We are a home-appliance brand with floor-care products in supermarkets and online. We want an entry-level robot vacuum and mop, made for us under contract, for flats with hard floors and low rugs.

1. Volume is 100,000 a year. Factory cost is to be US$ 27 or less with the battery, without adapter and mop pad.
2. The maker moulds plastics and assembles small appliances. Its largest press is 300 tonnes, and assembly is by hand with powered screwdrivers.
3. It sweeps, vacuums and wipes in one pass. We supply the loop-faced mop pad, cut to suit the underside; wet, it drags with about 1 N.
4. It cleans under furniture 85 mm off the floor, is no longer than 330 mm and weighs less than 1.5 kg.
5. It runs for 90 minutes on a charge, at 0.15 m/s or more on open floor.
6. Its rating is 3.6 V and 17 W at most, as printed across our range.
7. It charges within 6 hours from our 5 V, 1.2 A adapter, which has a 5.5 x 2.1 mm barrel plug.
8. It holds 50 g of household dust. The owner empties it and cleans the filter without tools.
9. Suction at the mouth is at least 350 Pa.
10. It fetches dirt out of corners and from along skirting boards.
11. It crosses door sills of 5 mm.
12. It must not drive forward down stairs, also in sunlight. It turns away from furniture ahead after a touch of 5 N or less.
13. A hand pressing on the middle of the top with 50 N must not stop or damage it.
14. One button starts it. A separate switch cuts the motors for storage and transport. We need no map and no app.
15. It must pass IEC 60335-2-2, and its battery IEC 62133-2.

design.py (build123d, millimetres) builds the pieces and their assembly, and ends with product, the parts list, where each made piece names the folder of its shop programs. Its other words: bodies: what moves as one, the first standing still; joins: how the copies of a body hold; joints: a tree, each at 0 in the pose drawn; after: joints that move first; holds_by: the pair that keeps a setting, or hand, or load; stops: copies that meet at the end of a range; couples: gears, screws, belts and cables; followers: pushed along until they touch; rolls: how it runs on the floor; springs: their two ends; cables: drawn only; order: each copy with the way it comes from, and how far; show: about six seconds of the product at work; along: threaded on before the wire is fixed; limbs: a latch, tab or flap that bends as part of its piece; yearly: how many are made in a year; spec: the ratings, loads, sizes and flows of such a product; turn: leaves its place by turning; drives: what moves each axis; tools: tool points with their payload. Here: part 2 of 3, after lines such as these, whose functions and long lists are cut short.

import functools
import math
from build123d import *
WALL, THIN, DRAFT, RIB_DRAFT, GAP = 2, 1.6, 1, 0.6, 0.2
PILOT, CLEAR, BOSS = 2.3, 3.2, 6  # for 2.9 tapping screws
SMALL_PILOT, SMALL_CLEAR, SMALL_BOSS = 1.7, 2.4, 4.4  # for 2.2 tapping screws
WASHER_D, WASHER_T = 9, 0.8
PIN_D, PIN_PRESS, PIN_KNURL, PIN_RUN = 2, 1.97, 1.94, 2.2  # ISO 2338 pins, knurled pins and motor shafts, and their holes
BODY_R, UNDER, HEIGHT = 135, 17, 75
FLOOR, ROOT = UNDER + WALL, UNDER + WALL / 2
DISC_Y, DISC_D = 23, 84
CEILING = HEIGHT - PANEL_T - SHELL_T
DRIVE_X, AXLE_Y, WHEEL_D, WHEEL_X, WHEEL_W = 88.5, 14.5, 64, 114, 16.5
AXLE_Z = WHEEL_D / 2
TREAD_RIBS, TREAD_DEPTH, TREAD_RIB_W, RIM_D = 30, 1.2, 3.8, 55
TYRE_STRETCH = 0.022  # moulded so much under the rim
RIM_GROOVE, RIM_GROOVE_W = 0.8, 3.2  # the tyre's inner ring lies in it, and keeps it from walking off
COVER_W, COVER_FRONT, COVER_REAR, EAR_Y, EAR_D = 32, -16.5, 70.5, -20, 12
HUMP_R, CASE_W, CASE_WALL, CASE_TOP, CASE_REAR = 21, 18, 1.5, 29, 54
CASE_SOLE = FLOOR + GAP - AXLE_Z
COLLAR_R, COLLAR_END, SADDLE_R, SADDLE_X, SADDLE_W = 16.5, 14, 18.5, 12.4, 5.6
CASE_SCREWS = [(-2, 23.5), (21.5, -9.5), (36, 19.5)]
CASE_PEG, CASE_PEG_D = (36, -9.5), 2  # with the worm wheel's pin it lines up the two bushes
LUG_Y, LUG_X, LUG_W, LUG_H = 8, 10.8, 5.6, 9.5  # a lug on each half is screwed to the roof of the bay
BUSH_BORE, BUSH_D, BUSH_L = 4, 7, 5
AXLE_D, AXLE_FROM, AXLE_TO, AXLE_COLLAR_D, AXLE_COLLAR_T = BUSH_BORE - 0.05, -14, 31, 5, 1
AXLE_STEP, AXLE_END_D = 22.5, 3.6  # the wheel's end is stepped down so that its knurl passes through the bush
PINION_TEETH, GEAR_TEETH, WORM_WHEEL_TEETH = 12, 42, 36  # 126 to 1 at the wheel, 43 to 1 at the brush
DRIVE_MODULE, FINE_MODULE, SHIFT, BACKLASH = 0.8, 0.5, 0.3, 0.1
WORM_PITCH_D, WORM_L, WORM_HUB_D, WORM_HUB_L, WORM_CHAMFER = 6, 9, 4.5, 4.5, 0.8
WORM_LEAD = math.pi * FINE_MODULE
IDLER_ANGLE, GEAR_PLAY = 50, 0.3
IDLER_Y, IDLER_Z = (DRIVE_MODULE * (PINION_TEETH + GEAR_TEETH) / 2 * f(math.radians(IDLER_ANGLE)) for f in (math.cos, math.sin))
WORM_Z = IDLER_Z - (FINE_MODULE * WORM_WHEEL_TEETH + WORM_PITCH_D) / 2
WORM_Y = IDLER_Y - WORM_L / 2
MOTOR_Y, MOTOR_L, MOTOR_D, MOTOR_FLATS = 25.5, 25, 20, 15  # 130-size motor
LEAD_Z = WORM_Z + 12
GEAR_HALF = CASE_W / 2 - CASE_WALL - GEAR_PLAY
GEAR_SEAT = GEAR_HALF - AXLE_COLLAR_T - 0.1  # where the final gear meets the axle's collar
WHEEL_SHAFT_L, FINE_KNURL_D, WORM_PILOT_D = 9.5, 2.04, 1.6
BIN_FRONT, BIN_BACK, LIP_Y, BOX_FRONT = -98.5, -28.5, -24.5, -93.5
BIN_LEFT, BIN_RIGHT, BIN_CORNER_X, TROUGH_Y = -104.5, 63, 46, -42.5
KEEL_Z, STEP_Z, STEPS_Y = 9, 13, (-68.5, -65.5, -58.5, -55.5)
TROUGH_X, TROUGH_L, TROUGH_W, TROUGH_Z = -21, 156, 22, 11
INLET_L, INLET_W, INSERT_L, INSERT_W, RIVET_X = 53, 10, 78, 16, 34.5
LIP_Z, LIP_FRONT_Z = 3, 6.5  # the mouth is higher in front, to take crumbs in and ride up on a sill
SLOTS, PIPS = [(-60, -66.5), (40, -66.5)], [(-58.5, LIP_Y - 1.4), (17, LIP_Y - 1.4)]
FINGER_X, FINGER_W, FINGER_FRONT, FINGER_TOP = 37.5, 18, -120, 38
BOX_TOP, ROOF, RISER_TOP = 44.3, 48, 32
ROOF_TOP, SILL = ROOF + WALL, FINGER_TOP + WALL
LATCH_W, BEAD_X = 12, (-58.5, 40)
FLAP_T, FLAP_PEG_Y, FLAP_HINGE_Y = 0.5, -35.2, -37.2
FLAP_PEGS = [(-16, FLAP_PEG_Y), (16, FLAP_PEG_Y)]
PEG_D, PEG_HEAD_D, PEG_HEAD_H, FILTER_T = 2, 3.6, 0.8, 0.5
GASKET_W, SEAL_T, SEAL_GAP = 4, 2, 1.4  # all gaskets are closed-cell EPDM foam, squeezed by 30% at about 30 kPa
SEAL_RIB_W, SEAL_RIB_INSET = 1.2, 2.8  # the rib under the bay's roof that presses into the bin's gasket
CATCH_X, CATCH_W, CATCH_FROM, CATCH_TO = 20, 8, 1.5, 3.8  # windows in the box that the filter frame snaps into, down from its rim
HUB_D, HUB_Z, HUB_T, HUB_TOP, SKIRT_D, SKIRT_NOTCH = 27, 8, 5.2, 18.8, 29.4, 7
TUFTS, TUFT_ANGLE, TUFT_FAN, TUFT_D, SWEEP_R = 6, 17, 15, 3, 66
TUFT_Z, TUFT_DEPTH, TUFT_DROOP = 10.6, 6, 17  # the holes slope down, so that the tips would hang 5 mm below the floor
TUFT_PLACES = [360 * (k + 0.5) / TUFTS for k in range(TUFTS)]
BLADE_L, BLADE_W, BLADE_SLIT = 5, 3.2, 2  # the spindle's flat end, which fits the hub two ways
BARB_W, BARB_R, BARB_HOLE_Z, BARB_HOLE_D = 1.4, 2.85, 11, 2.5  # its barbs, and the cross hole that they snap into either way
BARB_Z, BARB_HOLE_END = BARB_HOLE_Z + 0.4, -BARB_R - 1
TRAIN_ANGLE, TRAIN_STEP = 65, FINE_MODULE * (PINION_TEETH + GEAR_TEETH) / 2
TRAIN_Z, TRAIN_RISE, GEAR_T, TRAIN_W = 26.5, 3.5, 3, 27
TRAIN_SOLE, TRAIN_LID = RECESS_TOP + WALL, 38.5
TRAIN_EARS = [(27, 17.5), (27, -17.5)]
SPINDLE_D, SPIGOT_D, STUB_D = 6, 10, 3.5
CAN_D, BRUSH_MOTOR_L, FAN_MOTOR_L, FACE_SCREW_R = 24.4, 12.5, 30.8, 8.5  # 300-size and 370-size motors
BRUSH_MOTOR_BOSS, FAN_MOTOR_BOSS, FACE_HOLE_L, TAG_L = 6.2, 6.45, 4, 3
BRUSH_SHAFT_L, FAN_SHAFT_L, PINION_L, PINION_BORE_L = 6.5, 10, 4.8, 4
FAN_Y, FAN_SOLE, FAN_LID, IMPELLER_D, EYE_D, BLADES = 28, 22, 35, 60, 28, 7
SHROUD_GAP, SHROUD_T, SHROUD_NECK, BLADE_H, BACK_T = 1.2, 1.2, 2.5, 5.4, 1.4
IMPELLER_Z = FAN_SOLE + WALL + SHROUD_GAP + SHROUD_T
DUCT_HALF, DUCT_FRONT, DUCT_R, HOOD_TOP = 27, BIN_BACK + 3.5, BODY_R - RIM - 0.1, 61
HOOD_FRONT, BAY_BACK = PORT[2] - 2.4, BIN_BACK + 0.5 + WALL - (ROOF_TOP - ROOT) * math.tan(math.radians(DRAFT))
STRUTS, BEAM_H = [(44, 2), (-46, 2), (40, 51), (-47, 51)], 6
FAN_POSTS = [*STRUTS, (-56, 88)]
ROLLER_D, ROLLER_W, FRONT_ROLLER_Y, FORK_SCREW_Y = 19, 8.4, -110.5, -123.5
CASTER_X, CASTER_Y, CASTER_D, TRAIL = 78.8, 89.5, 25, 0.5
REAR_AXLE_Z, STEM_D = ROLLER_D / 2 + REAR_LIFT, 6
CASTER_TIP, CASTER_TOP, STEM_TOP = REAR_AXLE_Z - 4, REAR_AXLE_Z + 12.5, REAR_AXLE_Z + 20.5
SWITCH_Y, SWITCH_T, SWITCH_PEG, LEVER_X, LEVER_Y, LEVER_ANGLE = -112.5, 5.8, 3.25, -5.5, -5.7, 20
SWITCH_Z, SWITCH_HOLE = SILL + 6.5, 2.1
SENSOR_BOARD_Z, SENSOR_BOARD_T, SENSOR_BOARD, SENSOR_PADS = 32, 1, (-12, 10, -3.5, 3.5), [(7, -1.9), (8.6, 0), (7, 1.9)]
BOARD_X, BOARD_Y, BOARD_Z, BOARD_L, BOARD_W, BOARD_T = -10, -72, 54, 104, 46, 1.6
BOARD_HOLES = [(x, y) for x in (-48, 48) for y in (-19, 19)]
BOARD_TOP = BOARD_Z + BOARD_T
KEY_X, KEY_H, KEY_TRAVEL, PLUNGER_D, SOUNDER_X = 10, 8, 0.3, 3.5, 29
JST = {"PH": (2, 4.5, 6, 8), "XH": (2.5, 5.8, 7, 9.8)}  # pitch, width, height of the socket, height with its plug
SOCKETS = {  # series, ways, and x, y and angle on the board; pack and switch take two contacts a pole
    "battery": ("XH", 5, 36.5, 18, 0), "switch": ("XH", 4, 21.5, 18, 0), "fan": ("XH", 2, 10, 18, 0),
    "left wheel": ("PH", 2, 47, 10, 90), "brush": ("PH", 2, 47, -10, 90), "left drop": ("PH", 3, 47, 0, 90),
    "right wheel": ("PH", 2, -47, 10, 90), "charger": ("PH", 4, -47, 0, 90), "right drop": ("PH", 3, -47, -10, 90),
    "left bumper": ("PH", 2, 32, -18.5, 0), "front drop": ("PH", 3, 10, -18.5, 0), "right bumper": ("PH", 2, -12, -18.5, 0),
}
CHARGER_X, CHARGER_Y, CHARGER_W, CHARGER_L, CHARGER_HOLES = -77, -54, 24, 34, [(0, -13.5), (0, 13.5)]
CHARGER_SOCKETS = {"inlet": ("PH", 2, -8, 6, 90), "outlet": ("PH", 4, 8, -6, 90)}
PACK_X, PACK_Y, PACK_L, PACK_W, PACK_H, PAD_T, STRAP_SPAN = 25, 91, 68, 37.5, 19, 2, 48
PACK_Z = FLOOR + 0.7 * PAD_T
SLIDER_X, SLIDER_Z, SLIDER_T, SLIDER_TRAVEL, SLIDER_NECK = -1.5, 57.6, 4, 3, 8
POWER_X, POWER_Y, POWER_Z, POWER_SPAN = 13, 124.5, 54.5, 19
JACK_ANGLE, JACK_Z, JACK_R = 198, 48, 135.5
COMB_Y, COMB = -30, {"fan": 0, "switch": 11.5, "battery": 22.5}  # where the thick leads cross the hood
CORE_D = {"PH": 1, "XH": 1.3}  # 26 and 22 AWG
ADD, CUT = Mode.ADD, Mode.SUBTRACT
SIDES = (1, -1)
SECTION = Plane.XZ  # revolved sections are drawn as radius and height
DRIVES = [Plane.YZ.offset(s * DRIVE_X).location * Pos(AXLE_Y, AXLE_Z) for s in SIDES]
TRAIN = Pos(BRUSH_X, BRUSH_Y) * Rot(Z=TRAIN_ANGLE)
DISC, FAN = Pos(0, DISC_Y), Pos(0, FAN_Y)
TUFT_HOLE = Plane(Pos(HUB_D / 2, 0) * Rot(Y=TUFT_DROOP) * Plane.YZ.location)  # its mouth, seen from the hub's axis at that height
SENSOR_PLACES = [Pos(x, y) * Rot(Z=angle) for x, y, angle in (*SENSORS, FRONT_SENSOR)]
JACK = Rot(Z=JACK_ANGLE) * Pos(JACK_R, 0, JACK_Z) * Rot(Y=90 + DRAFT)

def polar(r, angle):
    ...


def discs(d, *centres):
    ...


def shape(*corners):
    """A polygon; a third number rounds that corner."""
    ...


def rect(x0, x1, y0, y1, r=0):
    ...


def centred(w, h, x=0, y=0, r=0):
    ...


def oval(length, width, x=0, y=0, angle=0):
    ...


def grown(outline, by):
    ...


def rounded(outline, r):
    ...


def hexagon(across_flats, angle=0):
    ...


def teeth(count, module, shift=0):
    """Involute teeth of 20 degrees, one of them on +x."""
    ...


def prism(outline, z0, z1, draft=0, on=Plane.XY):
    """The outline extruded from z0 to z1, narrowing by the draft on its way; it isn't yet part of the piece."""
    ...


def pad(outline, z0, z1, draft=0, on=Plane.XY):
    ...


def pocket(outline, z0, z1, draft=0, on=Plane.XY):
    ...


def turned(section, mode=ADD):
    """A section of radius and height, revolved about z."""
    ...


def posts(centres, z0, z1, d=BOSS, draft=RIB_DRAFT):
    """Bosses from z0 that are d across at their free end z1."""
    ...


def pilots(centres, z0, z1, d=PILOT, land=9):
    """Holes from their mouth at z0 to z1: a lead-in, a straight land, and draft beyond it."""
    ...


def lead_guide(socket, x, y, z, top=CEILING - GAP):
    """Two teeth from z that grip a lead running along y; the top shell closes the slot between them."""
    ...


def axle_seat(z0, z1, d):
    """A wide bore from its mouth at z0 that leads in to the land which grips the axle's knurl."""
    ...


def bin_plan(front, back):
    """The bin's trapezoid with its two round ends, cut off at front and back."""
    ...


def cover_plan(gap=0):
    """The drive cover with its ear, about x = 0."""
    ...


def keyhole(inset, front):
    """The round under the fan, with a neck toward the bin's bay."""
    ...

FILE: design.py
def make_caster():
    """The rear roller's carrier, on a stem that can swivel in the base. It catches the robot when that rocks back; with so little trail it skids in a turn."""
    r, under = CASTER_D / 2, CASTER_TOP - WALL - 0.4
    with BuildPart() as part:
        turned(shape((0, CASTER_TIP), (r - 1.2, CASTER_TIP, 0.8), (r, UNDER), (r - 0.1, CASTER_TOP - 0.4), (5, CASTER_TOP - 0.4), (5, CASTER_TOP - 0.05),
                     (STEM_D / 2, CASTER_TOP - 0.05), (STEM_D / 2 - 0.09, STEM_TOP), (0, STEM_TOP)))
        pocket(centred(12, 30) & discs(CASTER_D - 2.8), CASTER_TIP, under, RIB_DRAFT)
        pocket(centred(12, 30), CASTER_TIP, UNDER - 1, DRAFT)
        pocket(shape((-9.1, -2.6), (-5, -7), (5, -7), (9.1, -2.6), (9.1, 2.6), (5, 7), (-5, 7), (-9.1, 2.6)), CASTER_TIP, under, RIB_DRAFT)
        pocket(discs(PIN_KNURL, (TRAIL, REAR_AXLE_Z)), -r, r, on=Plane.YZ)
        pilots([(0, 0)], STEM_TOP, under + 1)
    return part.part


# ---- Wheel drives: most pieces are built with the axle's direction as z

def case_plan(inset=0):
    chord = math.sqrt(HUMP_R**2 - CASE_SOLE**2)
    box = shape((-chord + 1, CASE_SOLE), (CASE_REAR - 6, CASE_SOLE, 2), (CASE_REAR, CASE_SOLE + 4.5, 2), (CASE_REAR, CASE_TOP - 6, 3),
                (24, CASE_TOP, 8), (-5, CASE_TOP, 4), (-chord, 8))
    return grown(box + discs(2 * HUMP_R), -inset)


def case_skin(side):
    return prism(case_plan(), 0, side * CASE_W / 2, DRAFT)


def case_lug(side):
    """Its flat top lies against the roof of the bay"""
    lug = prism(centred(LUG_W, 2 * LUG_H, LUG_Y, CASE_TOP), 0, side * (LUG_X + SMALL_BOSS / 2), DRAFT)
    return lug & prism(rect(0, CASE_REAR, 0, CASE_TOP), -COLLAR_END, COLLAR_END)


def lug_pilot(side):
    return prism(discs(SMALL_PILOT + 0.1, (side * LUG_X, LUG_Y)), CASE_TOP - LUG_H + 1, CASE_TOP, on=Plane.ZX)


def gear_case(side):
    """One half of the gear case; its round nose is the hump that stands through the cover."""
    out, inner = side * CASE_W / 2, side * (CASE_W / 2 - CASE_WALL)
    with BuildPart() as part:
        add([case_skin(side), case_lug(side)])
        pocket(case_plan(CASE_WALL), 0, inner, DRAFT)
        add(lug_pilot(side), mode=CUT)
        # collar that lies in the cover's saddle, and the seat of the bush
        pad(discs(2 * COLLAR_R), out, side * COLLAR_END, DRAFT)
        pocket(discs(2 * (COLLAR_R - CASE_WALL)), side * COLLAR_END, out, DRAFT)
        posts([(0, 0)], out, side * COLLAR_END, BUSH_D + 3.6, DRAFT)
        pilots([(0, 0)], side * COLLAR_END, side * (COLLAR_END - BUSH_L), BUSH_D - 0.05)
        pocket(discs(BUSH_D + 0.1), side * COLLAR_END, side * (COLLAR_END - BUSH_L / 2), DRAFT)
        pocket(discs(BUSH_BORE + 0.6), inner, out)
        # seat of the worm wheel's pin
        posts([(IDLER_Y, IDLER_Z)], out, side * 11.4, 5)
        pilots([(IDLER_Y, IDLER_Z)], inner, side * 10.2, PIN_PRESS if side < 0 else PIN_D + 0.05)
        # walls that hold the motor by its two bosses
        pad(rect(MOTOR_Y - 1.5, MOTOR_Y, WORM_Z - 8, WORM_Z + 7), inner, 0, DRAFT)
        pad(rect(MOTOR_Y + MOTOR_L, CASE_REAR - 1, WORM_Z - 8, WORM_Z + 8), inner, 0, DRAFT)
        pocket(discs(6.05, (0, WORM_Z)), MOTOR_Y - 2, MOTOR_Y + 1, on=Plane(origin=(0, 0, 0), x_dir=(0, 0, -1), z_dir=(1, 0, 0)))
        pocket(discs(10.05, (0, WORM_Z)), MOTOR_Y + MOTOR_L - 1, MOTOR_Y + MOTOR_L + 2.2, on=Plane(origin=(0, 0, 0), x_dir=(0, 0, -1), z_dir=(1, 0, 0)))
        pocket(centred(4, 3, CASE_REAR - 0.8, LEAD_Z), 0, side * 2.8)
        posts(CASE_SCREWS, inner, 0, SMALL_BOSS + 0.4, DRAFT)
        posts([CASE_PEG], inner, 0, SMALL_BOSS, DRAFT)
        if side > 0:
            pocket(discs(SMALL_CLEAR + 0.3, *CASE_SCREWS), 0, out, DRAFT)
            pilots([CASE_PEG], 0, inner, CASE_PEG_D + 0.05)
        else:
            pad(discs(CASE_PEG_D, CASE_PEG), 0, 2.5, DRAFT)
            pilots(CASE_SCREWS, 0, inner - 0.3, SMALL_PILOT + 0.1, land=2.5)
    return part.part


def make_gear_case():
    return gear_case(-1)


def make_gear_case_lid():
    return gear_case(1)


def make_final_gear():
    """Its long hub takes the thrust between the halves; the axle's collar sinks into either end"""
    face = WORM_D / 2 + GEAR_PLAY + 0.7
    with BuildPart() as part:
        pad(teeth(GEAR_TEETH, DRIVE_MODULE, -SHIFT), face, GEAR_HALF - GAP)
        pocket(discs(26) - discs(9), face, face + 1)
        turned(shape((0, -GEAR_HALF), (3.6, -GEAR_HALF), (3.85, face + 1), (3.85, GEAR_HALF), (0, GEAR_HALF)))
        for side in SIDES:
            pocket(discs(AXLE_COLLAR_D + GAP), side * GEAR_HALF, side * GEAR_SEAT)
            pilots([(0, 0)], side * GEAR_SEAT, 0, AXLE_D - 0.05)
    return part.part


def make_worm_wheel():
    """Worm wheel and pinion in one; the teeth are straight to leave the mould, and the worm bears 0.7 off their middle"""
    half = 1.5
    with BuildPart() as part:
        pad(teeth(WORM_WHEEL_TEETH, FINE_MODULE), -half, half)
        pad(teeth(PINION_TEETH, DRIVE_MODULE, SHIFT), half, GEAR_HALF)
        posts([(0, 0)], -half, -GEAR_HALF, 5)
        pilots([(0, 0)], -GEAR_HALF, GEAR_HALF, PIN_RUN, land=2 * GEAR_HALF)
    return part.part


WORM_D, WORM_ROOT_D = WORM_PITCH_D + 2 * FINE_MODULE, WORM_PITCH_D - 2.5 * FINE_MODULE
WORM_TIP = WORM_LEAD / 2 + BACKLASH / 2 - 2.5 * FINE_MODULE * math.tan(math.radians(20))  # width of the groove at its root
WORM_BORE_L = WORM_Y + WORM_L + WORM_HUB_L - (MOTOR_Y - WHEEL_SHAFT_L)


def make_worm():
    """Single start, right hand; it is pressed on hub first, until the shaft meets the end of the reamed bore"""
    r, depth, end = WORM_D / 2, (WORM_D - WORM_ROOT_D) / 2 + 0.1, WORM_L + WORM_HUB_L
    mouth = WORM_TIP / 2 + depth * math.tan(math.radians(20))
    groove = shape((WORM_ROOT_D / 2, -WORM_TIP / 2), (WORM_ROOT_D / 2 + depth, -mouth), (WORM_ROOT_D / 2 + depth, mouth), (WORM_ROOT_D / 2, WORM_TIP / 2))
    turn = Solid.sweep((SECTION * groove).face(), Edge.make_helix(WORM_LEAD, WORM_LEAD, WORM_PITCH_D / 2), is_frenet=True)
    with BuildPart() as part:
        turned(shape((0, 0), (r - WORM_CHAMFER, 0), (r, WORM_CHAMFER), (r, WORM_L - WORM_CHAMFER), (r - WORM_CHAMFER, WORM_L),
                     (WORM_HUB_D / 2, WORM_L), (WORM_HUB_D / 2, end), (0, end)))
        for k in range(-1, 7):
            add(Pos(Z=k * WORM_LEAD) * turn, mode=CUT)
        pilots([(0, 0)], end, end - WORM_BORE_L, PIN_D)
        pocket(discs(WORM_PILOT_D), 0, end)
    return part.part


AXLE_SECTION = [(0, AXLE_FROM), (AXLE_D / 2 - 0.3, AXLE_FROM), (AXLE_D / 2, AXLE_FROM + 0.5), (AXLE_D / 2, GEAR_SEAT), (AXLE_COLLAR_D / 2, GEAR_SEAT),
                (AXLE_COLLAR_D / 2, GEAR_SEAT + AXLE_COLLAR_T), (AXLE_D / 2, GEAR_SEAT + AXLE_COLLAR_T), (AXLE_D / 2, AXLE_STEP),
                (AXLE_END_D / 2, AXLE_STEP + 0.5), (AXLE_END_D / 2, AXLE_TO - 0.5), (AXLE_END_D / 2 - 0.3, AXLE_TO), (0, AXLE_TO)]


def make_axle():
    """Knurled under the gear, which is pressed up to its collar, and under the wheel, which bottoms on its end"""
    with BuildPart() as part:
        turned(shape(*AXLE_SECTION))
    return part.part


def make_bush():
    with BuildPart() as part:
        pad(discs(BUSH_D) - discs(BUSH_BORE), 0, BUSH_L)
    return part.part


def rim_line(r):
    """The rim with its groove, from the outboard edge to the inboard one."""
    half = [(r - 0.15, WHEEL_W / 2), (r, RIM_GROOVE_W / 2), (r - RIM_GROOVE, RIM_GROOVE_W / 2 - 0.4)]
    return [*half, *[(x, -z) for x, z in half[::-1]]]


def make_wheel_hub():
    """Built about the middle of its rim, outboard along +z."""
    half, r, mouth, end = WHEEL_W / 2, RIM_D / 2, DRIVE_X + COLLAR_END + 1 - WHEEL_X, DRIVE_X + AXLE_TO - WHEEL_X
    with BuildPart() as part:
        turned(shape((0, half), *rim_line(r), (r - 1.9, -half), (r - 2.1, half - WALL), (4.4, half - WALL), (4.2, mouth), (0, mouth)))
        with PolarLocations(0, 6):
            pad(rect(3.5, r - 1.2, -0.8, 0.8), half - WALL, -half + 3, 0.8)
        axle_seat(mouth, end, AXLE_END_D)
        with PolarLocations(16, 6, start_angle=30):
            pocket(discs(11), half, half - 0.6)
    return part.part


def make_tyre():
    half, r, root = WHEEL_W / 2, (1 - TYRE_STRETCH) * RIM_D / 2, WHEEL_D / 2 - TREAD_DEPTH
    with BuildPart() as part:
        turned(shape(*rim_line(r), (WHEEL_D / 2 - 0.1, -half, 0.5), (WHEEL_D / 2, 0), (WHEEL_D / 2 - 0.1, half, 0.5)))
        width = math.pi * WHEEL_D / TREAD_RIBS - TREAD_RIB_W
        groove = shape((root, -width / 2 + 0.3), (root + 2, -width / 2 - 0.2), (root + 2, width / 2 + 0.2), (root, width / 2 - 0.3))
        with PolarLocations(0, TREAD_RIBS, start_angle=-90 + 180 / TREAD_RIBS):
            add(prism(groove, 0, WHEEL_W) + prism(groove, 0, -WHEEL_W), mode=CUT)
    return part.part


def cover_skin():
    with BuildPart() as part:
        pad(cover_plan(), UNDER, FLOOR)
        for side in SIDES:
            saddle = prism(discs(2 * SADDLE_R, (AXLE_Y, AXLE_Z)), -COVER_W, COVER_W, on=Plane.YZ)
            add(saddle & prism(centred(SADDLE_W + 0.2, 2 * SADDLE_R, side * SADDLE_X, AXLE_Y), FLOOR, 0, DRAFT))
    return part.part


def cover_fields():
    """Shallow fields in line with the hump."""
    spans = (COVER_FRONT + 1.5, AXLE_Y - 17), (AXLE_Y + 17, COVER_REAR - 2)
    return prism(Sketch([rect(-CASE_W / 2, CASE_W / 2, *span, 1) for span in spans]), UNDER, UNDER + 0.3)


def make_drive_cover():
    with BuildPart() as part:
        add(cover_skin())
        pocket(centred(CASE_W + 0.8, 31.4, 0, AXLE_Y), 0, FLOOR)
        pocket(discs(2 * HUMP_R + 0.6, (AXLE_Y, AXLE_Z)), -CASE_W / 2 - 0.4, CASE_W / 2 + 0.4, on=Plane.YZ)
        seat = prism(discs(2 * COLLAR_R + 0.1, (AXLE_Y, AXLE_Z)), -COVER_W, COVER_W, on=Plane.YZ)
        add(seat & prism(centred(2 * COLLAR_END + 0.5, 2 * SADDLE_R, 0, AXLE_Y), FLOOR, 0, DRAFT), mode=CUT)
        for side in SIDES:
            pocket(centred(3, 8.6, side * (SADDLE_X - 0.1), AXLE_Y), FLOOR, 0, DRAFT)
        add(cover_fields(), mode=CUT)
        pad(discs(EAR_D - 2.4, (0, EAR_Y)), FLOOR, FLOOR + WALL)
        pocket(discs(6.8, (0, EAR_Y)), UNDER, FLOOR + 0.4)
        pocket(discs(CLEAR, (0, EAR_Y)), UNDER, FLOOR + WALL)
        pad(rect(-4, 4, COVER_REAR - 2.5, COVER_REAR + 2.5), FLOOR, FLOOR + THIN)  # tab that hooks over the base's floor
    return part.part


def make_wheel_motor():
    """130-size can, its shaft toward +z and its flats across y"""
    with BuildPart() as part:
        pad(discs(MOTOR_D) & centred(MOTOR_D + 2, MOTOR_FLATS), 0, -MOTOR_L)
        pad(discs(6), 0, 1.6)
        pad(discs(10), -MOTOR_L, -MOTOR_L - 2)
        for side in SIDES:
            pad(rect(MOTOR_D / 2 - 1, LEAD_Z - WORM_Z + 0.8, side * 1.6 - 0.15, side * 1.6 + 0.15), -MOTOR_L + 1, -MOTOR_L + 3)
        pocket(discs(PIN_D + 0.1), 1.6, -MOTOR_L + 1)
    return part.part


def rotor(inside, out):
    with BuildPart() as part:
        pad(discs(PIN_D), -inside, 2)
        turned(shape((0, 2), (FINE_KNURL_D / 2, 2), (FINE_KNURL_D / 2, out - 0.3), (PIN_D / 2 - 0.1, out), (0, out)))
    return part.part


def make_wheel_rotor():
    return rotor(MOTOR_L - 1.1, WHEEL_SHAFT_L)


# ---- Side brush

def can(length, boss, thread):
    """A round motor with two tapped holes in its face and two tags at its back"""
    with BuildPart() as part:
        turned(shape((PIN_D / 2 + 0.05, 1.5), (boss / 2, 1.5), (boss / 2, 0), (CAN_D / 2, 0, 0.8), (CAN_D / 2, -length), (3, -length), (3, -length - 1.2),
                     (0, -length - 1.2), (0, -length + 1), (PIN_D / 2 + 0.05, -length + 1)))
        pocket(discs(thread, (0, FACE_SCREW_R), (0, -FACE_SCREW_R)), 0, -FACE_HOLE_L)
        for side in SIDES:
            pad(centred(2, 0.4, 0, side * FACE_SCREW_R), -length, -length - TAG_L)
    return part.part


def make_brush_motor():
    return can(BRUSH_MOTOR_L, BRUSH_MOTOR_BOSS, 2)


def make_brush_rotor():
    return rotor(BRUSH_MOTOR_L - 1.1, BRUSH_SHAFT_L)


def train_plan(inset=0):
    return oval(3 * TRAIN_STEP + TRAIN_W - 2 * inset, TRAIN_W - 2 * inset, 1.5 * TRAIN_STEP)


def train_ears():
    (x, y), _ = TRAIN_EARS
    return oval(2 * y + 8, 8, x, 0, 90)


def make_brush_case():
    """Flat gear case on the roof of the brush's recess"""
    floor = TRAIN_SOLE + THIN
    with BuildPart() as part:
        pad(train_plan(), TRAIN_LID, TRAIN_SOLE, DRAFT)
        pad(train_ears(), TRAIN_LID, TRAIN_LID - THIN)
        pocket(train_plan(THIN), TRAIN_LID, floor, DRAFT)
        pad(discs(SPIGOT_D), TRAIN_SOLE, HUB_TOP + 0.4, DRAFT)
        posts([(0, 0)], floor, TRAIN_Z + 0.1, SPIGOT_D - 0.5, DRAFT)
        pilots([(0, 0)], TRAIN_Z + 0.1, HUB_TOP, SPINDLE_D + 0.35, land=0.5)
        for k in (1, 2):
            seat = TRAIN_Z + (k - 1) * TRAIN_RISE - 0.1
            posts([(k * TRAIN_STEP, 0)], floor, seat, 4.4, DRAFT)
            pilots([(k * TRAIN_STEP, 0)], seat, train_pin_z(k), PIN_PRESS)
        pocket(discs(CLEAR, *TRAIN_EARS), TRAIN_LID, TRAIN_LID - THIN)
    return part.part


def train_pin_z(k):
    return TRAIN_SOLE + (1 if k == 1 else 2)


def make_brush_case_lid():
    """Carries the motor"""
    top, motor = TRAIN_LID + THIN, 3 * TRAIN_STEP
    with BuildPart() as part:
        pad(train_plan() + train_ears(), TRAIN_LID, top)
        pad(train_plan(THIN + 0.15) - train_plan(THIN + 1.1), TRAIN_LID, TRAIN_LID - 1)
        posts([(0, 0)], TRAIN_LID, TRAIN_Z + 2 * TRAIN_RISE + GAP, STUB_D + 3)
        pilots([(0, 0)], TRAIN_Z + 2 * TRAIN_RISE + GAP, TRAIN_LID, STUB_D + GAP)
        for k in (1, 2):
            seat = TRAIN_Z + k * TRAIN_RISE + GEAR_T + 2 * GAP
            posts([(k * TRAIN_STEP, 0)], TRAIN_LID, seat, 4.4)
            pilots([(k * TRAIN_STEP, 0)], seat, train_pin_z(k) + 14.1, PIN_D + 0.05)
        pocket(discs(BRUSH_MOTOR_BOSS + 0.1, (motor, 0)), TRAIN_LID, top)
        pocket(discs(2.2, (motor, FACE_SCREW_R), (motor, -FACE_SCREW_R)), TRAIN_LID, top)
        pocket(discs(CLEAR, *TRAIN_EARS), TRAIN_LID, top)
    return part.part


def make_brush_pinion():
    """Its blind bore bottoms on the motor's shaft"""
    with BuildPart() as part:
        pad(teeth(PINION_TEETH, FINE_MODULE, SHIFT), PINION_BORE_L - PINION_L, PINION_BORE_L)
        pilots([(0, 0)], PINION_BORE_L, 0, PIN_PRESS)
    return part.part


def make_cluster_gear():
    with BuildPart() as part:
        pad(teeth(PINION_TEETH, FINE_MODULE, SHIFT), 0, TRAIN_RISE + GAP)
        pad(teeth(GEAR_TEETH, FINE_MODULE, -SHIFT), TRAIN_RISE + GAP, TRAIN_RISE + GAP + GEAR_T)
        pocket(discs(15) - discs(6), TRAIN_RISE + GAP + GEAR_T, TRAIN_RISE + GAP + GEAR_T - 1)
        pilots([(0, 0)], TRAIN_RISE + GAP + GEAR_T, 0, PIN_RUN)
    return part.part


def make_brush_spindle():
    """The last gear, with a journal each side and a slit flat end whose two barbs hold the brush"""
    low, tip = TRAIN_Z + GAP, BARB_Z - 1
    with BuildPart() as part:
        pad(teeth(GEAR_TEETH, FINE_MODULE, -SHIFT), low, low + GEAR_T)
        pad(discs(SPINDLE_D + 0.05), low, HUB_TOP, RIB_DRAFT)
        pad(centred(BLADE_L - 0.1, BLADE_W - 0.1), HUB_TOP, tip, RIB_DRAFT)
        for side in SIDES:
            barb = shape((side * 2, tip), (side * (BARB_R - 0.55), tip), (side * BARB_R, BARB_Z - 0.2), (side * BARB_R, BARB_Z + 0.2), (side * 2, BARB_Z + 1.05))
            pad(barb, -BARB_W / 2, BARB_W / 2, on=SECTION)
        pad(discs(STUB_D), low + GEAR_T, TRAIN_LID - GAP, RIB_DRAFT)
        pocket(centred(BLADE_SLIT, SPINDLE_D), tip, HUB_TOP, RIB_DRAFT)
        pocket(discs(BLADE_SLIT - 0.3), HUB_TOP, low + 1, RIB_DRAFT)
    return part.part


def hub_blank():
    """A domed face, a back that rises over the tufts' roots, and a skirt with a notch at each tuft."""
    r, top, skirt = HUB_D / 2, HUB_Z + HUB_T, SKIRT_D / 2
    with BuildPart() as part:
        with BuildSketch(SECTION):
            with BuildLine():
                RadiusArc((0, HUB_Z - 1.6), (5.8, HUB_Z + 0.6), -9)
                Polyline((5.8, HUB_Z + 0.6), (6.6, HUB_Z + 0.6), (7, HUB_Z), (8, HUB_Z), (8.3, HUB_Z + 0.5), (9, HUB_Z + 0.5), (9.4, HUB_Z), (r - 0.8, HUB_Z))
                RadiusArc((r - 0.8, HUB_Z), (r, HUB_Z + 0.8), -0.85)
                Polyline((r, HUB_Z + 0.8), (r + 0.1, top), (skirt, top), (skirt - 0.15, HUB_TOP), (r - 0.85, HUB_TOP), (r - 1, top + 0.3), (8, top + 1.7),
                         (6.6, top + 1.7), (6.2, top - 1), (4.65, top - 1), (4.5, HUB_TOP), (0, HUB_TOP), (0, HUB_Z - 1.6))
            make_face()
        revolve(axis=Axis.Z)
        pocket(centred(BLADE_L + 0.1, BLADE_W + 0.1), HUB_TOP, HUB_Z + 1, RIB_DRAFT)
        pocket(centred(BLADE_L + 0.8, BLADE_W + 0.8), HUB_TOP, HUB_TOP - 0.7, 30)
        with PolarLocations(0, TUFTS, start_angle=TUFT_PLACES[0]):
            pocket(rect(r + 0.3, skirt + 1, -SKIRT_NOTCH / 2, SKIRT_NOTCH / 2), HUB_TOP, top, DRAFT)
        with PolarLocations(0, TUFTS):
            pocket(discs(4.6, (9.4, 0)), HUB_TOP, HUB_Z + WALL, DRAFT)
    return part.part


def make_brush_hub():
    with BuildPart() as part:
        add(hub_blank())
        with Locations((0, 0, TUFT_Z)), PolarLocations(0, TUFTS, start_angle=TUFT_PLACES[0]):
            pocket(discs(TUFT_D), -TUFT_DEPTH, 2, on=TUFT_HOLE)
        pocket(discs(BARB_HOLE_D, (0, BARB_HOLE_Z)), BARB_HOLE_END, HUB_D, on=Plane.YZ)
    return part.part


def make_tuft():
    """Straight nylon filaments that fan out along +x from their sloping hole. They are drawn as the floor bends them up, in two layers
    of seven strands"""
    neck, count, width = HUB_D / 2 + 0.5, 7, 1.2
    step = 2 * TUFT_FAN / (count - 0.5)
    with BuildPart() as part:
        pad(discs(TUFT_D + 0.09), -TUFT_DEPTH, 2.5, on=TUFT_HOLE)
        for layer, tip_z in ((-1, 0.4), (1, 1.8)):
            start = 0.6 * layer - 0.2
            drop, reach = TUFT_Z + start - tip_z, SWEEP_R - neck
            corners = [(0, -1.1)]
            for k in range(count):
                angle = step * (k - (count - 1) / 2 + layer / 4)
                (x, y), (u, v) = polar(reach + 1.2 - (2 * k + layer) % 3 * 0.9, angle), polar(width / 2, angle + 90)
                corners += [(x - u, y - v), (x + u, y + v)]
                if k < count - 1:
                    x, y = polar(9, angle + step / 2)
                    corners.append((x, y * 1.35))
            slope = Plane(Pos(neck, 0, start) * Rot(Y=math.degrees(math.atan2(drop, reach))))
            pad(shape(*corners, (0, 1.1)), -0.25, 0.25, on=slope)
    return part.part


def make_felt_ring():
    """Keeps hair out of the spindle's bearing"""
    with BuildPart() as part:
        pad(discs(HUB_D + 1) - discs(SPIGOT_D + 0.4), 0, 2)
    return part.part


# ---- Fan

def volute(wall=0):
    """The scroll, which widens clockwise from its tongue, and the duct to the vents."""
    r, step = 35.5, 1.25
    with BuildSketch() as sketch:
        with BuildLine():
            ThreePointArc((-18, FAN_Y + 27.5), (0, FAN_Y + 33.5), (r, FAN_Y))
            ThreePointArc((r, FAN_Y), (0, FAN_Y - r - 2 * step), (-r - 4 * step, FAN_Y))
            Polyline((-r - 4 * step, FAN_Y), (-r - 4 * step, 70), (-60, 135), (-18, 145), (-18, FAN_Y + 27.5))
        make_face()
        fillet(sketch.vertices().sort_by_distance((-18, FAN_Y + 27.5, 0))[0], WALL + 0.3)
        if wall:
            offset(amount=wall)
    return sketch.sketch


def fan_plate():
    with BuildSketch() as sketch:
        add([volute(WALL), keyhole(0, DUCT_FRONT)])
        for x, y in FAN_POSTS:
            add(oval(24, 12, x - math.copysign(6, x), y))
        Circle(DUCT_R, mode=Mode.INTERSECT)
    return sketch.sketch


def chimney():
    """Where the air comes down between the bin's bay and the scroll."""
    return rect(-DUCT_HALF, DUCT_HALF, DUCT_FRONT - 5, DISC_Y - 10) - volute(WALL)


def make_fan_housing():
    floor = FAN_SOLE + WALL
    with BuildPart() as part:
        pad(volute(WALL), floor, FAN_LID, RIB_DRAFT)
        pocket(volute(), FAN_LID, floor, RIB_DRAFT)
        for side in SIDES:
            add(prism(rect(side * DUCT_HALF, side * (DUCT_HALF + WALL), DUCT_FRONT, DISC_Y), floor, FAN_LID, RIB_DRAFT) - prism(volute(1), floor, FAN_LID))
        add(prism(discs(2 * DUCT_R), floor, FAN_LID, RIB_DRAFT), mode=Mode.INTERSECT)
        pad(fan_plate() - chimney(), FAN_SOLE, floor)
        pocket(discs(EYE_D + 0.6, (0, FAN_Y)), FAN_SOLE, floor)
        pocket(discs(BOSS + 1, *FAN_POSTS), FAN_SOLE, floor)
    return part.part


def hood(inset=0):
    """Leads the air from the port in the bay's roof over and down to the chimney."""
    plan = rounded(rect(-DUCT_HALF - WALL + inset, DUCT_HALF + WALL - inset, HOOD_FRONT + inset, DISC_Y) - volute(WALL * inset / THIN), 1)
    return prism(plan, FAN_LID, HOOD_TOP - inset, RIB_DRAFT)


def make_fan_cover():
    top = FAN_LID + THIN
    with BuildPart() as part:
        pad(fan_plate(), FAN_LID, top)
        add(hood())
        add(hood(THIN), mode=CUT)
        pocket(rect(-DISC_D, DISC_D, -DISC_D, DUCT_FRONT), FAN_LID, ROOF_TOP + SEAL_GAP, DRAFT)
        pad((volute(-0.1) - volute(-1.3)) & discs(2 * DUCT_R - 4), FAN_LID, FAN_LID - 1.5)  # tongue that centres the scroll on the impeller
        for name, x in COMB.items():  # the top shell bears on these, and keeps the hood down on its gasket
            lead_guide(name, x, COMB_Y, HOOD_TOP, CEILING)
        with Locations(FAN):
            pad(discs(CAN_D + 3.6) - discs(CAN_D + 0.4), top, top + 3)
            pocket(discs(FAN_MOTOR_BOSS + 0.1), FAN_LID, top)
            pocket(discs(CLEAR, (FACE_SCREW_R, 0), (-FACE_SCREW_R, 0)), FAN_LID, top)
        pocket(discs(CLEAR, *FAN_POSTS), FAN_LID, top)
    return part.part


def make_fan_gasket():
    """Between the housing and the wall of the chamber under it."""
    with BuildPart() as part:
        pad(keyhole(0, BIN_BACK + 0.5 + WALL) - keyhole(GASKET_W, BIN_BACK), 0, SEAL_T)
    return part.part


def make_hood_gasket():
    """On the bay's roof, round three sides of the port."""
    half, front = DUCT_HALF + WALL + 1.2, HOOD_FRONT - 1.6
    with BuildPart() as part:
        pad(rect(-half, half, front, BAY_BACK) - rect(GASKET_W - half, half - GASKET_W, front + GASKET_W, 0), 0, SEAL_T)
    return part.part


def make_duct_gasket():
    """Down the back of the bay, where a side wall of the chimney meets it."""
    with BuildPart() as part:
        pad(rect(-GASKET_W / 2, GASKET_W / 2, -SEAL_GAP, ROOF_TOP - FAN_SOLE - SEAL_T + SEAL_GAP), 0, SEAL_T)
    return part.part


BLADE_PEG = polar((EYE_D + IMPELLER_D) / 4 - 0.7, 52)  # locates the shroud for welding

def make_impeller():
    """Back plate, hub and backward blades, standing on the shroud at z = 0; the blind bore bottoms on the motor's shaft."""
    r0, r1, tip = EYE_D / 2 - 0.5, IMPELLER_D / 2 - 0.9, FAN_LID + THIN - FAN_SHAFT_L - IMPELLER_Z
    with BuildPart() as part:
        pad(discs(IMPELLER_D), BLADE_H, BLADE_H + BACK_T)
        posts([(0, 0)], BLADE_H, tip - 1.2, 5.6, DRAFT)
        with BuildSketch(mode=Mode.PRIVATE) as blade:
            with BuildLine(mode=Mode.PRIVATE) as camber:
                ThreePointArc(polar(r0, 0), BLADE_PEG, polar(r1, 88))
            SlotArc(camber.edges()[0], 1.4)
        with PolarLocations(0, BLADES):
            pad(blade.sketch, BLADE_H, 0, 1.5)
            pad(discs(1, BLADE_PEG), 0, -1)
        pilots([(0, 0)], BLADE_H + BACK_T, tip, PIN_D)
    return part.part


def make_shroud():
    r = EYE_D / 2
    with BuildPart() as part:
        turned(shape((r - 1.5, 0), (IMPELLER_D / 2, 0), (IMPELLER_D / 2, -SHROUD_T), (r - 0.3, -SHROUD_T), (r - 0.35, -SHROUD_T - SHROUD_NECK), (r - 1.45, -SHROUD_T - SHROUD_NECK)))
        with PolarLocations(0, BLADES):
            pocket(discs(1.1, BLADE_PEG), 0, -SHROUD_T)
    return part.part


def make_fan_motor():
    return can(FAN_MOTOR_L, FAN_MOTOR_BOSS, 3)


def make_fan_rotor():
    return rotor(FAN_MOTOR_L - 1.1, FAN_SHAFT_L)


# ---- Bin

def box_plan(inset=0):
    return grown(bin_plan(BOX_FRONT, BIN_BACK), -0.3 - inset)


def bin_floor(lift, keel):
    """The floor seen from the side, and all above it: two steps lead down to the keel."""
    a, b, c, d = (y + 0.5 * lift for y in STEPS_Y)
    side = shape((BIN_FRONT - 1, UNDER + lift), (a, UNDER + lift, 2), (b, STEP_Z + lift, 2), (c, STEP_Z + lift, 0 if lift else 2), (d, keel, 0 if lift else 2),
                 (LIP_Y + 1, keel), (LIP_Y + 1, ROOF), (BIN_FRONT - 1, ROOF))
    return prism(side, -BODY_R, BODY_R, on=Plane.YZ)


def scraper_plan():
    """The rib behind the trough, which bows round each of the two pips."""
    y, r = BIN_BACK - 0.3, 10
    bows = [(x, y + r - 1) for x, _ in PIPS]
    band = oval(146, 1.2, TROUGH_X, y) + (discs(2 * r + 1.2, *bows) & rect(-BODY_R, BODY_R, BIN_FRONT, y))
    return band - discs(2 * r - 1.2, *bows)


def bin_slots():
    return prism(Sketch([centred(8.2, 4, x, y) for x, y in SLOTS]), KEEL_Z, UNDER + 1.2, DRAFT)


def catch_windows(way, outward=0):
    """Two windows through the box's front wall (way -1) or back wall (1)."""
    face = BIN_BACK if way > 0 else BOX_FRONT
    return prism(Sketch([rect(s * CATCH_X - CATCH_W / 2, s * CATCH_X + CATCH_W / 2, face - way * 2.2, face + way * outward) for s in SIDES]), BOX_TOP - CATCH_FROM, BOX_TOP - CATCH_TO)


@functools.cache
def bin_body():
    inside = TROUGH_Z + 2 * THIN
    with BuildPart() as part:
        pad(bin_plan(BIN_FRONT, BIN_BACK), FLOOR, KEEL_Z, DRAFT)
        pad(box_plan(), FLOOR, BOX_TOP, RIB_DRAFT)
        add(bin_floor(0, KEEL_Z), mode=Mode.INTERSECT)
        pad(shape((-30, STEPS_Y[3] + 1.5, 0.5), (-27, -61, 8), (-13, -64.5, 20), (13, -64.5, 20), (27, -61, 8), (30, STEPS_Y[3] + 1.5, 0.5)), STEP_Z + 0.2, STEP_Z - 2, 30)
        pad(bin_plan(BOX_FRONT, LIP_Y) & rect(-BODY_R, BODY_R, BIN_BACK - 1, 0), KEEL_Z, KEEL_Z + THIN)
        pad(scraper_plan(), KEEL_Z, KEEL_Z - 1.2)
        pad(discs(2.4, *PIPS), KEEL_Z, KEEL_Z - 0.6)
        add(prism(box_plan(THIN + 0.1), BOX_TOP, KEEL_Z, RIB_DRAFT) & bin_floor(WALL, inside), mode=CUT)
        pocket(oval(TROUGH_L + 0.6, TROUGH_W + 0.6, TROUGH_X, TROUGH_Y), KEEL_Z, TROUGH_Z + THIN, DRAFT)
        for x, y in SLOTS:
            add(prism(centred(11, 6.8, x, y), STEP_Z, FLOOR + 0.8, DRAFT) & bin_floor(1, inside))
        add(bin_slots(), mode=CUT)
        # riser with the flap's shelf
        pad(oval(INLET_L + 6.4, INLET_W + 6.4, 0, TROUGH_Y), inside, RISER_TOP, RIB_DRAFT)
        posts(FLAP_PEGS, inside, RISER_TOP, PEG_HEAD_D)
        pocket(oval(INLET_L + 2.6, INLET_W + 2.6, 0, TROUGH_Y), TROUGH_Z + THIN, RISER_TOP, RIB_DRAFT)
        pocket(oval(INLET_L + 4.2, INLET_W + 4.2, 0, TROUGH_Y), TROUGH_Z + THIN, inside, 22)
        add([catch_windows(way) for way in SIDES], mode=CUT)
        # latches behind the finger pockets, each with a long ramp, and a rib that stops it after 2 mm, and beads at the back
        for side in SIDES:
            arm = shape((BIN_FRONT, FLOOR), (BIN_FRONT - 0.25, SILL), (BIN_FRONT - 1, SILL), (BIN_FRONT - 1, SILL + 0.6), (BIN_FRONT + 0.6, SILL + 5),
                        (BIN_FRONT + 1.55, SILL + 5), (BIN_FRONT + 1.8, FLOOR))
            add(prism(arm, -BODY_R, BODY_R, on=Plane.YZ) & prism(centred(LATCH_W, 10, side * FINGER_X, BIN_FRONT), FLOOR, ROOF, RIB_DRAFT))
            pad(rect(side * FINGER_X - 0.8, side * FINGER_X + 0.8, BIN_FRONT + 3.3, BOX_FRONT + 1), FLOOR, SILL + 2, RIB_DRAFT)
        for x in BEAD_X:
            bead = shape((BIN_BACK - 1, FINGER_TOP - 0.65), (BIN_BACK + 0.8, FINGER_TOP + 0.4), (BIN_BACK + 0.8, FINGER_TOP + 1.2), (BIN_BACK - 1, FINGER_TOP + 4.5))
            pad(bead, x - LATCH_W / 2 + 1, x + LATCH_W / 2 - 1, on=Plane.YZ)
    return part.part


def bin_blank():
    """As moulded, with the flap's pegs straight."""
    with BuildPart() as part:
        add(bin_body())
        pad(discs(PEG_D, *FLAP_PEGS), RISER_TOP, RISER_TOP + FLAP_T + PEG_HEAD_H * (PEG_HEAD_D / PEG_D)**2)
    return part.part


def make_bin():
    """The pegs are staked hot over the flap"""
    with BuildPart() as part:
        add(bin_body())
        pad(discs(PEG_D, *FLAP_PEGS), RISER_TOP, RISER_TOP + FLAP_T)
        pad(discs(PEG_HEAD_D, *FLAP_PEGS), RISER_TOP + FLAP_T, RISER_TOP + FLAP_T + PEG_HEAD_H)
    return part.part


def make_nozzle_plate():
    """The glossy trough that gathers the dirt to the inlet."""
    with BuildPart() as part:
        pad(oval(TROUGH_L - 1, TROUGH_W - 1, TROUGH_X), TROUGH_Z + THIN, KEEL_Z, DRAFT)
        pocket(oval(TROUGH_L - 3.6, TROUGH_W - 3.6, TROUGH_X), KEEL_Z, TROUGH_Z, 20)
        pocket(oval(INLET_L + 2.5, INLET_W + 2.5), TROUGH_Z, TROUGH_Z + THIN)
        pocket(discs(2.5, (-RIVET_X, 0), (RIVET_X, 0)), TROUGH_Z, TROUGH_Z + THIN)
    return part.part


def make_inlet_lip():
    """A soft pale funnel that brings the inlet down to the floor; the bead round its collar snaps behind the nozzle plate."""
    flange = TROUGH_Z - 1.2
    with BuildPart() as part:
        with BuildSketch(Plane.XY.offset(flange)):
            with BuildLine():
                for s in SIDES:
                    ThreePointArc((-RIVET_X + 1, s * 5.4), (0, s * INSERT_W / 2), (RIVET_X - 1, s * 5.4))
                    ThreePointArc((s * (RIVET_X - 1), -5.4), (s * INSERT_L / 2, 0), (s * (RIVET_X - 1), 5.4))
            make_face()
        extrude(amount=TROUGH_Z - flange)
        pad(oval(INLET_L + 3.2, INLET_W + 3.2), flange, LIP_Z, 3)
        pad(oval(INLET_L + 2.6, INLET_W + 2.6), TROUGH_Z, TROUGH_Z + 4.5, RIB_DRAFT)
        pad(oval(INLET_L + 3.7, INLET_W + 3.7), TROUGH_Z + THIN, TROUGH_Z + THIN + 1.3, 22)
        pocket(oval(INLET_L, INLET_W), LIP_Z, TROUGH_Z + 4.5, RIB_DRAFT)
        edge = INLET_W / 2 + THIN
        pocket(shape((-edge, 0), (edge, 0), (edge, LIP_Z), (-edge, LIP_FRONT_Z)), -INSERT_L, INSERT_L, on=Plane.YZ)
        pad(discs(2.56, (-RIVET_X, 0), (RIVET_X, 0)), TROUGH_Z, TROUGH_Z + 1.5)
        pad(discs(3.4, (-RIVET_X, 0), (RIVET_X, 0)), flange, flange - 0.8, 30)
    return part.part


def make_inlet_flap():
    """Hinged at the back: it lifts in the air stream, turns the dirt forward into the box and away from the filter, and falls shut again"""
    with BuildPart() as part:
        pad(rect(-INLET_L / 2 - 2.5, INLET_L / 2 + 2.5, TROUGH_Y - INLET_W / 2 - 2.5, FLAP_PEG_Y + 4.2, 4), 0, FLAP_T)
        pocket(discs(PEG_D + 0.1, *FLAP_PEGS), 0, FLAP_T)
    return part.part


def make_filter_frame():
    """The bin's lid: a grille with a tab to lift it by, and a skirt whose four barbs snap into the box"""
    skirt, depth = THIN + 0.2, 5
    with BuildPart() as part:
        pad(box_plan(0.3) - box_plan(GASKET_W + 1), 0, THIN)
        pad(rect(-9, 9, BOX_FRONT - 3.5, BOX_FRONT + 2, 2), 0, THIN)
        pad(box_plan(skirt), 0, -depth, RIB_DRAFT)
        # the back barbs are square; the front ones have a ramp, and let go when the tab is lifted
        for y, way, ramp_h in (BOX_FRONT + 0.3 + skirt, -1, 0.6), (BIN_BACK - 0.3 - skirt, 1, 0):
            ledge = -CATCH_FROM - 0.1
            barb = shape((y - way * 0.6, ledge + ramp_h), (y + way * 0.6, ledge - ramp_h), (y + way * 0.6, -2.5), (y - way * 0.6, -depth))
            for side in SIDES:
                pad(barb, side * CATCH_X - CATCH_W / 2 + 0.5, side * CATCH_X + CATCH_W / 2 - 0.5, on=Plane.YZ)
        pocket(box_plan(skirt + 1.3), -depth, 0, RIB_DRAFT)
        for x in range(-72, 40, 18):
            pad(centred(2.4, 2 * BODY_R, x, 0) & box_plan(GASKET_W), 0, THIN)
    return part.part


def make_filter():
    """Washable polyester fabric under the grille"""
    with BuildPart() as part:
        pad(box_plan(THIN + 1.7), 0, FILTER_T)
    return part.part


def make_bin_gasket():
    """Seals the filter frame to the rib under the bay's roof, and presses the bin on its catches with about 14 N"""
    with BuildPart() as part:
        pad(box_plan(SEAL_RIB_INSET - GASKET_W / 2) - box_plan(SEAL_RIB_INSET + GASKET_W / 2), 0, SEAL_T)
    return part.part


# ---- Electrics

def make_main_board():
    with BuildPart() as part:
        pad(centred(BOARD_L, BOARD_W, r=2), 0, BOARD_T)
        pocket(discs(SMALL_CLEAR, *BOARD_HOLES), 0, BOARD_T)
    return part.part


def make_charge_board():
    with BuildPart() as part:
        pad(centred(CHARGER_W, CHARGER_L, r=2), 0, BOARD_T)
        pocket(discs(SMALL_CLEAR, *CHARGER_HOLES), 0, BOARD_T)
    return part.part


def plug_plan(series, ways, gap=0):
    pitch, width, _, _ = JST[series]
    return centred((ways - 1) * pitch + 2.8 + gap, width - 1.2 + gap) + centred(1 + gap, 1, 0, width / 2 - 0.55)


def make_socket(series, ways):
    """JST top-entry socket, with the slot that keys its plug."""
    pitch, width, height, _ = JST[series]
    with BuildPart() as part:
        pad(centred((ways - 1) * pitch + 4, width), 0, height)
        pocket(plug_plan(series, ways) + centred(1, 1, 0, width / 2), height, 1.5)
    return part.part


def make_plug(series, ways):
    pitch, width, height, mated = JST[series]
    with BuildPart() as part:
        pad(plug_plan(series, ways, 0.04), 1.5, height)
        pad(centred((ways - 1) * pitch + 3.8, width - 0.6), height, mated)
    return part.part


def make_key():
    """6 x 6 tactile switch; its cover keeps the plunger in."""
    with BuildPart() as part:
        pad(centred(6, 6), 0, 3.5)
        pocket(discs(PLUNGER_D + 0.1), 3.5, 3)
        pocket(discs(PLUNGER_D + 1.1), 3, 2 - KEY_TRAVEL)
    return part.part


def make_key_plunger():
    with BuildPart() as part:
        pad(discs(PLUNGER_D + 1), 2, 3)
        pad(discs(PLUNGER_D), 3, KEY_H)
    return part.part


def make_battery_pack():
    """Two 18650 cells side by side in a sleeve, along x."""
    with BuildPart() as part:
        pad(oval(PACK_W, PACK_H, 0, PACK_H / 2), -PACK_L / 2, PACK_L / 2, on=Plane.YZ)
        fillet(part.faces().filter_by(Axis.X).edges(), 1)
    return part.part


def make_battery_pad():
    with BuildPart() as part:
        pad(centred(PACK_L - 10, PACK_W - 10, r=2), 0, PAD_T)
    return part.part


def make_battery_strap():
    ends = [(0, s * STRAP_SPAN / 2) for s in SIDES]
    with BuildPart() as part:
        pad(oval(STRAP_SPAN + 12, 12, angle=90), 0, WALL + 4, 2)
        pocket(oval(STRAP_SPAN + 8.6, 8.6, angle=90), WALL + 4, WALL, 2)
        pocket(discs(CLEAR, *ends), 0, WALL)
    return part.part


def make_slide_switch():
    """Panel slide switch with two ears, its knob upward and its tags downward."""
    with BuildPart() as part:
        pad(oval(POWER_SPAN + 4.6, 6), 0, 0.6)
        pad(centred(12.8, 6), 0, -6.4)
        for x in (-2.4, 2.4):
            pad(centred(0.6, 2, x, 0), -6.4, -9.4)
        pocket(centred(3 + SLIDER_TRAVEL, 3.1), 0.6, 0)
        pocket(centred(3 + SLIDER_TRAVEL, 4.7), 0, -2)
        pocket(discs(SMALL_CLEAR, (-POWER_SPAN / 2, 0), (POWER_SPAN / 2, 0)), 0, 0.6)
    return part.part


def make_slide_switch_knob():
    with BuildPart() as part:
        pad(centred(3, 4.6), -1.95, -0.05)
        pad(centred(3, 3), -0.05, 6)
    return part.part


def make_jack():
    """Panel socket for a 5.5 x 2.1 barrel plug, with an M8 x 1 bush."""
    with BuildPart() as part:
        turned(shape((0, -13), (3.25, -13), (3.25, -8), (4, -8), (4, 0), (5, 0), (5, 2), (2.85, 2), (2.85, -7), (1, -7), (1, 0.5), (0, 0.5)))
    return part.part


# ---- Standard parts

def make_screw(d, length, head_d, head_h, point):
    """Pan head with a cross recess."""
    with BuildPart() as part:
        turned(shape((0, -length), (d / 2 * (0.2 if point > 1 else 0.75), -length), (d / 2, point - length), (d / 2, 0), (head_d / 2, 0), (head_d / 2, head_h, head_h / 2), (0, head_h)))
        pocket(centred(0.55 * head_d, 0.13 * head_d) + centred(0.13 * head_d, 0.55 * head_d), head_h, 0.45 * head_h)
    return part.part


def make_tapping_screw(d, length):
    return make_screw(d, length, round(1.9 * d, 1), round(0.83 * d, 1), 0.8 * d)


def make_pin(length):
    r = PIN_D / 2
    with BuildPart() as part:
        turned(shape((0, 0), (r - 0.2, 0), (r, 0.2), (r, length - 0.2), (r - 0.2, length), (0, length)))
    return part.part


def make_washer():
    with BuildPart() as part:
        pad(discs(WASHER_D) - discs(CLEAR), 0, WASHER_T)
    return part.part


def make_jack_nut():
    with BuildPart() as part:
        pad(hexagon(13) - discs(8), 0, 4)
    return part.part


# ---- Places

def meshed(angle, count, other, toward=0):
    """How a gear of `other` teeth must stand to mesh with one of `count` teeth at `angle`, when it lies in the direction `toward`."""
    return toward + 180 + 180 / other - (angle - toward) * count / other


def at(place, x=0, y=0, z=0):
    return [round(v, 2) for v in (place * Pos(x, y, z)).position]


def down(centres, z):
    return [Pos(x, y, z) for x, y in centres]


def up(centres, z):
    return [Pos(x, y, z) * FLIP for x, y in centres]


FLIP, ACROSS = Rot(X=180), Plane.YZ.location
OUTWARD = [drive * Rot(Y=90 - 90 * side) for drive, side in zip(DRIVES, SIDES)]
IDLER = Pos(IDLER_Y, IDLER_Z)
WORM = Plane((WORM_Y, WORM_Z, 0), (0, 1, 0), (1, 0, 0)).location * Rot(Z=-360 * (WORM_L / 2 / WORM_LEAD % 1))
WHEEL_MOTOR = Plane((MOTOR_Y, WORM_Z, 0), (0, 1, 0), (-1, 0, 0)).location
TRAIN_ANGLES = [TUFT_ANGLE - TUFT_PLACES[0] - TRAIN_ANGLE]
for _ in range(3):
    TRAIN_ANGLES.append(meshed(TRAIN_ANGLES[-1], GEAR_TEETH, PINION_TEETH))
BRUSH = TRAIN * Rot(Z=TRAIN_ANGLES[0])
BRUSH_MOTOR = TRAIN * Pos(3 * TRAIN_STEP, 0, TRAIN_LID + THIN) * FLIP
FAN_MOTOR = FAN * Pos(Z=FAN_LID + THIN) * Rot(Z=90) * FLIP
FRONT_ROLLER = Pos(0, FRONT_ROLLER_Y, ROLLER_D / 2) * ACROSS
REAR_ROLLER = Pos(CASTER_X, CASTER_Y + TRAIL, REAR_AXLE_Z) * ACROSS
SWITCHES = [Pos(side * FINGER_X, SWITCH_Y, SWITCH_Z + SWITCH_T / 2) * Rot(Y=90 - 90 * side) for side in SIDES]
DROP_BOARDS = [place * Pos(Z=SENSOR_BOARD_Z + SENSOR_BOARD_T) * FLIP for place in SENSOR_PLACES]
KEY = Pos(BOARD_X + KEY_X, BOARD_Y, BOARD_TOP)
BOARDS = {"Main board-1": (Pos(BOARD_X, BOARD_Y, BOARD_Z), SOCKETS), "Charge board-1": (Pos(CHARGER_X, CHARGER_Y, BOARD_Z), CHARGER_SOCKETS)}
PLUGS = {name: ((series, ways), place * Pos(x, y, BOARD_T) * Rot(Z=angle), board)
         for board, (place, sockets) in BOARDS.items() for name, (series, ways, x, y, angle) in sockets.items()}
PLUG_KINDS = sorted({kind for kind, _, _ in PLUGS.values()})


def plugs(*kind):
    return [(place, board) for own, place, board in PLUGS.values() if own == kind]


def pins(name):
    """Where the cores leave a plug."""
    (series, ways), place, _ = PLUGS[name]
    pitch, _, _, mated = JST[series]
    return [at(place, (k - (ways - 1) / 2) * pitch, 0, mated) for k in range(ways)]


# ---- Wiring

def wire(corners, d, colour):
    """One core along straight runs, with bends of three diameters and more."""
    points = [Vector(*c) for c in corners]
    ways = [(b - a).normalized() for a, b in zip(points, points[1:])]
    through = [(points[0], ways[0])]
    for corner, before, after in zip(points[1:], ways, ways[1:]):
        reach = max(3.05 * d * math.tan(math.radians(before.get_angle(after)) / 2), 1.5)
        through += [(corner - before * reach, before), (corner + after * reach, after)]
    through.append((points[-1], ways[-1]))
    kept = [p for k, p in enumerate(through) if k == 0 or (p[0] - through[k - 1][0]).dot(p[1]) > 0.2]
    return {"d": d, "finish": f"{colour} plastic", "through": [["frame", [round(v, 2) for v in p], [round(v, 3) for v in way]] for p, way in kept]}


def lead(name, via, ends, arrive=(0, 0, -1), run=6, colours=("red", "black", "yellow", "white")):
    """The cores from a plug up to the loom's height, side by side through the points, and along `arrive` on to their terminals."""
    (series, ways), place, _ = PLUGS[name]
    d, loom = CORE_D[series], CEILING - (1.1 if series == "XH" else 3.6)
    path = [Vector(*p) if len(p) > 2 else Vector(*p, loom) for p in (at(place)[:2], *via, ends[0])]
    cores = []
    for k, (pin, end, colour) in enumerate(zip(pins(name), ends, colours)):
        off = k - (ways - 1) / 2
        aside = [p + (b - a).cross(Vector(0, 0, 1)).normalized() * 1.1 * d * off for a, p, b in zip(path, path[1:], path[2:])]
        cores.append(wire([pin, (*pin[:2], loom), *aside, Vector(*end) - Vector(*arrive) * run, end], d, colour))
    return cores


def loom():
    tags = lambda motor, length: [at(motor, 0, s * FACE_SCREW_R, 1 - length - TAG_L) for s in SIDES]
    pads = lambda board: [at(board, x, y) for x, y in SENSOR_PADS]
    comb = lambda name: [(COMB[name], COMB_Y - 10), (COMB[name], COMB_Y + 8)]
    under = lambda x, y: [(x, -7, CEILING - BEAM_H - 1.6), (x, y, CEILING - BEAM_H - 1.6)]  # below the top shell's beams
    cables = lead("battery", [*comb("battery"), *under(26, 58)], [(PACK_X + 22 + 1.7 * k, PACK_Y - 9.2, PACK_Z + PACK_H) for k in range(5)], run=8,
                  colours=("red", "red", "black", "black", "yellow"))
    cables += lead("switch", [*comb("switch"), *under(17, 58), (POWER_X, 100, POWER_Z - 8)], [(POWER_X + x, POWER_Y - 1, POWER_Z - 8) for x in (-3.1, -1.7, 1.7, 3.1)],
                   (0, 1, 0), 12, 4 * ["red"])
    cables += lead("fan", [*comb("fan"), *under(0, 5)], tags(FAN_MOTOR, FAN_MOTOR_L), (0, 1, 0), 9)
    cables += lead("brush", [(60, -74)], tags(BRUSH_MOTOR, BRUSH_MOTOR_L), run=10)
    cables += lead("left drop", [(70, -69), (104, -64, 60)], pads(DROP_BOARDS[1]), run=16)
    cables += lead("right drop", [(-85, -78)], pads(DROP_BOARDS[0]), run=18)
    cables += lead("front drop", [(-3, -108), (-5, -116, 48)], pads(DROP_BOARDS[2]), run=9)
    cables += lead("charger", [], pins("outlet"), run=3.2)
    cables += lead("inlet", [(-102, -39, 64)], [at(JACK, 0, s * 1.8, -13) for s in SIDES], (*polar(1, JACK_ANGLE), 0), 7)
    for side, name, drive, switch in zip(SIDES, ("left", "right"), DRIVES, SWITCHES):
        behind = COVER_REAR + 6
        cables += lead(f"{name} wheel", [(side * 60, -30), (side * DRIVE_X, 40), (side * DRIVE_X, behind)],
                       [at(drive * WHEEL_MOTOR, LEAD_Z - WORM_Z, s * 1.6, 1 - MOTOR_L) for s in SIDES], (0, -1, 0), behind - AXLE_Y - MOTOR_Y - MOTOR_L + 1)
        cables += lead(f"{name} bumper", [(side * 22, -104), (side * 22, SWITCH_Y + 3, 58)], [at(switch, x, 3.2) for x in (-5, 0)], run=5.5)
    return cables


if __name__ == "__main__":
    short, medium, long, large = (make_tapping_screw(*size) for size in ((2.2, 6), (2.2, 9.5), (2.2, 16), (2.9, 9.5)))
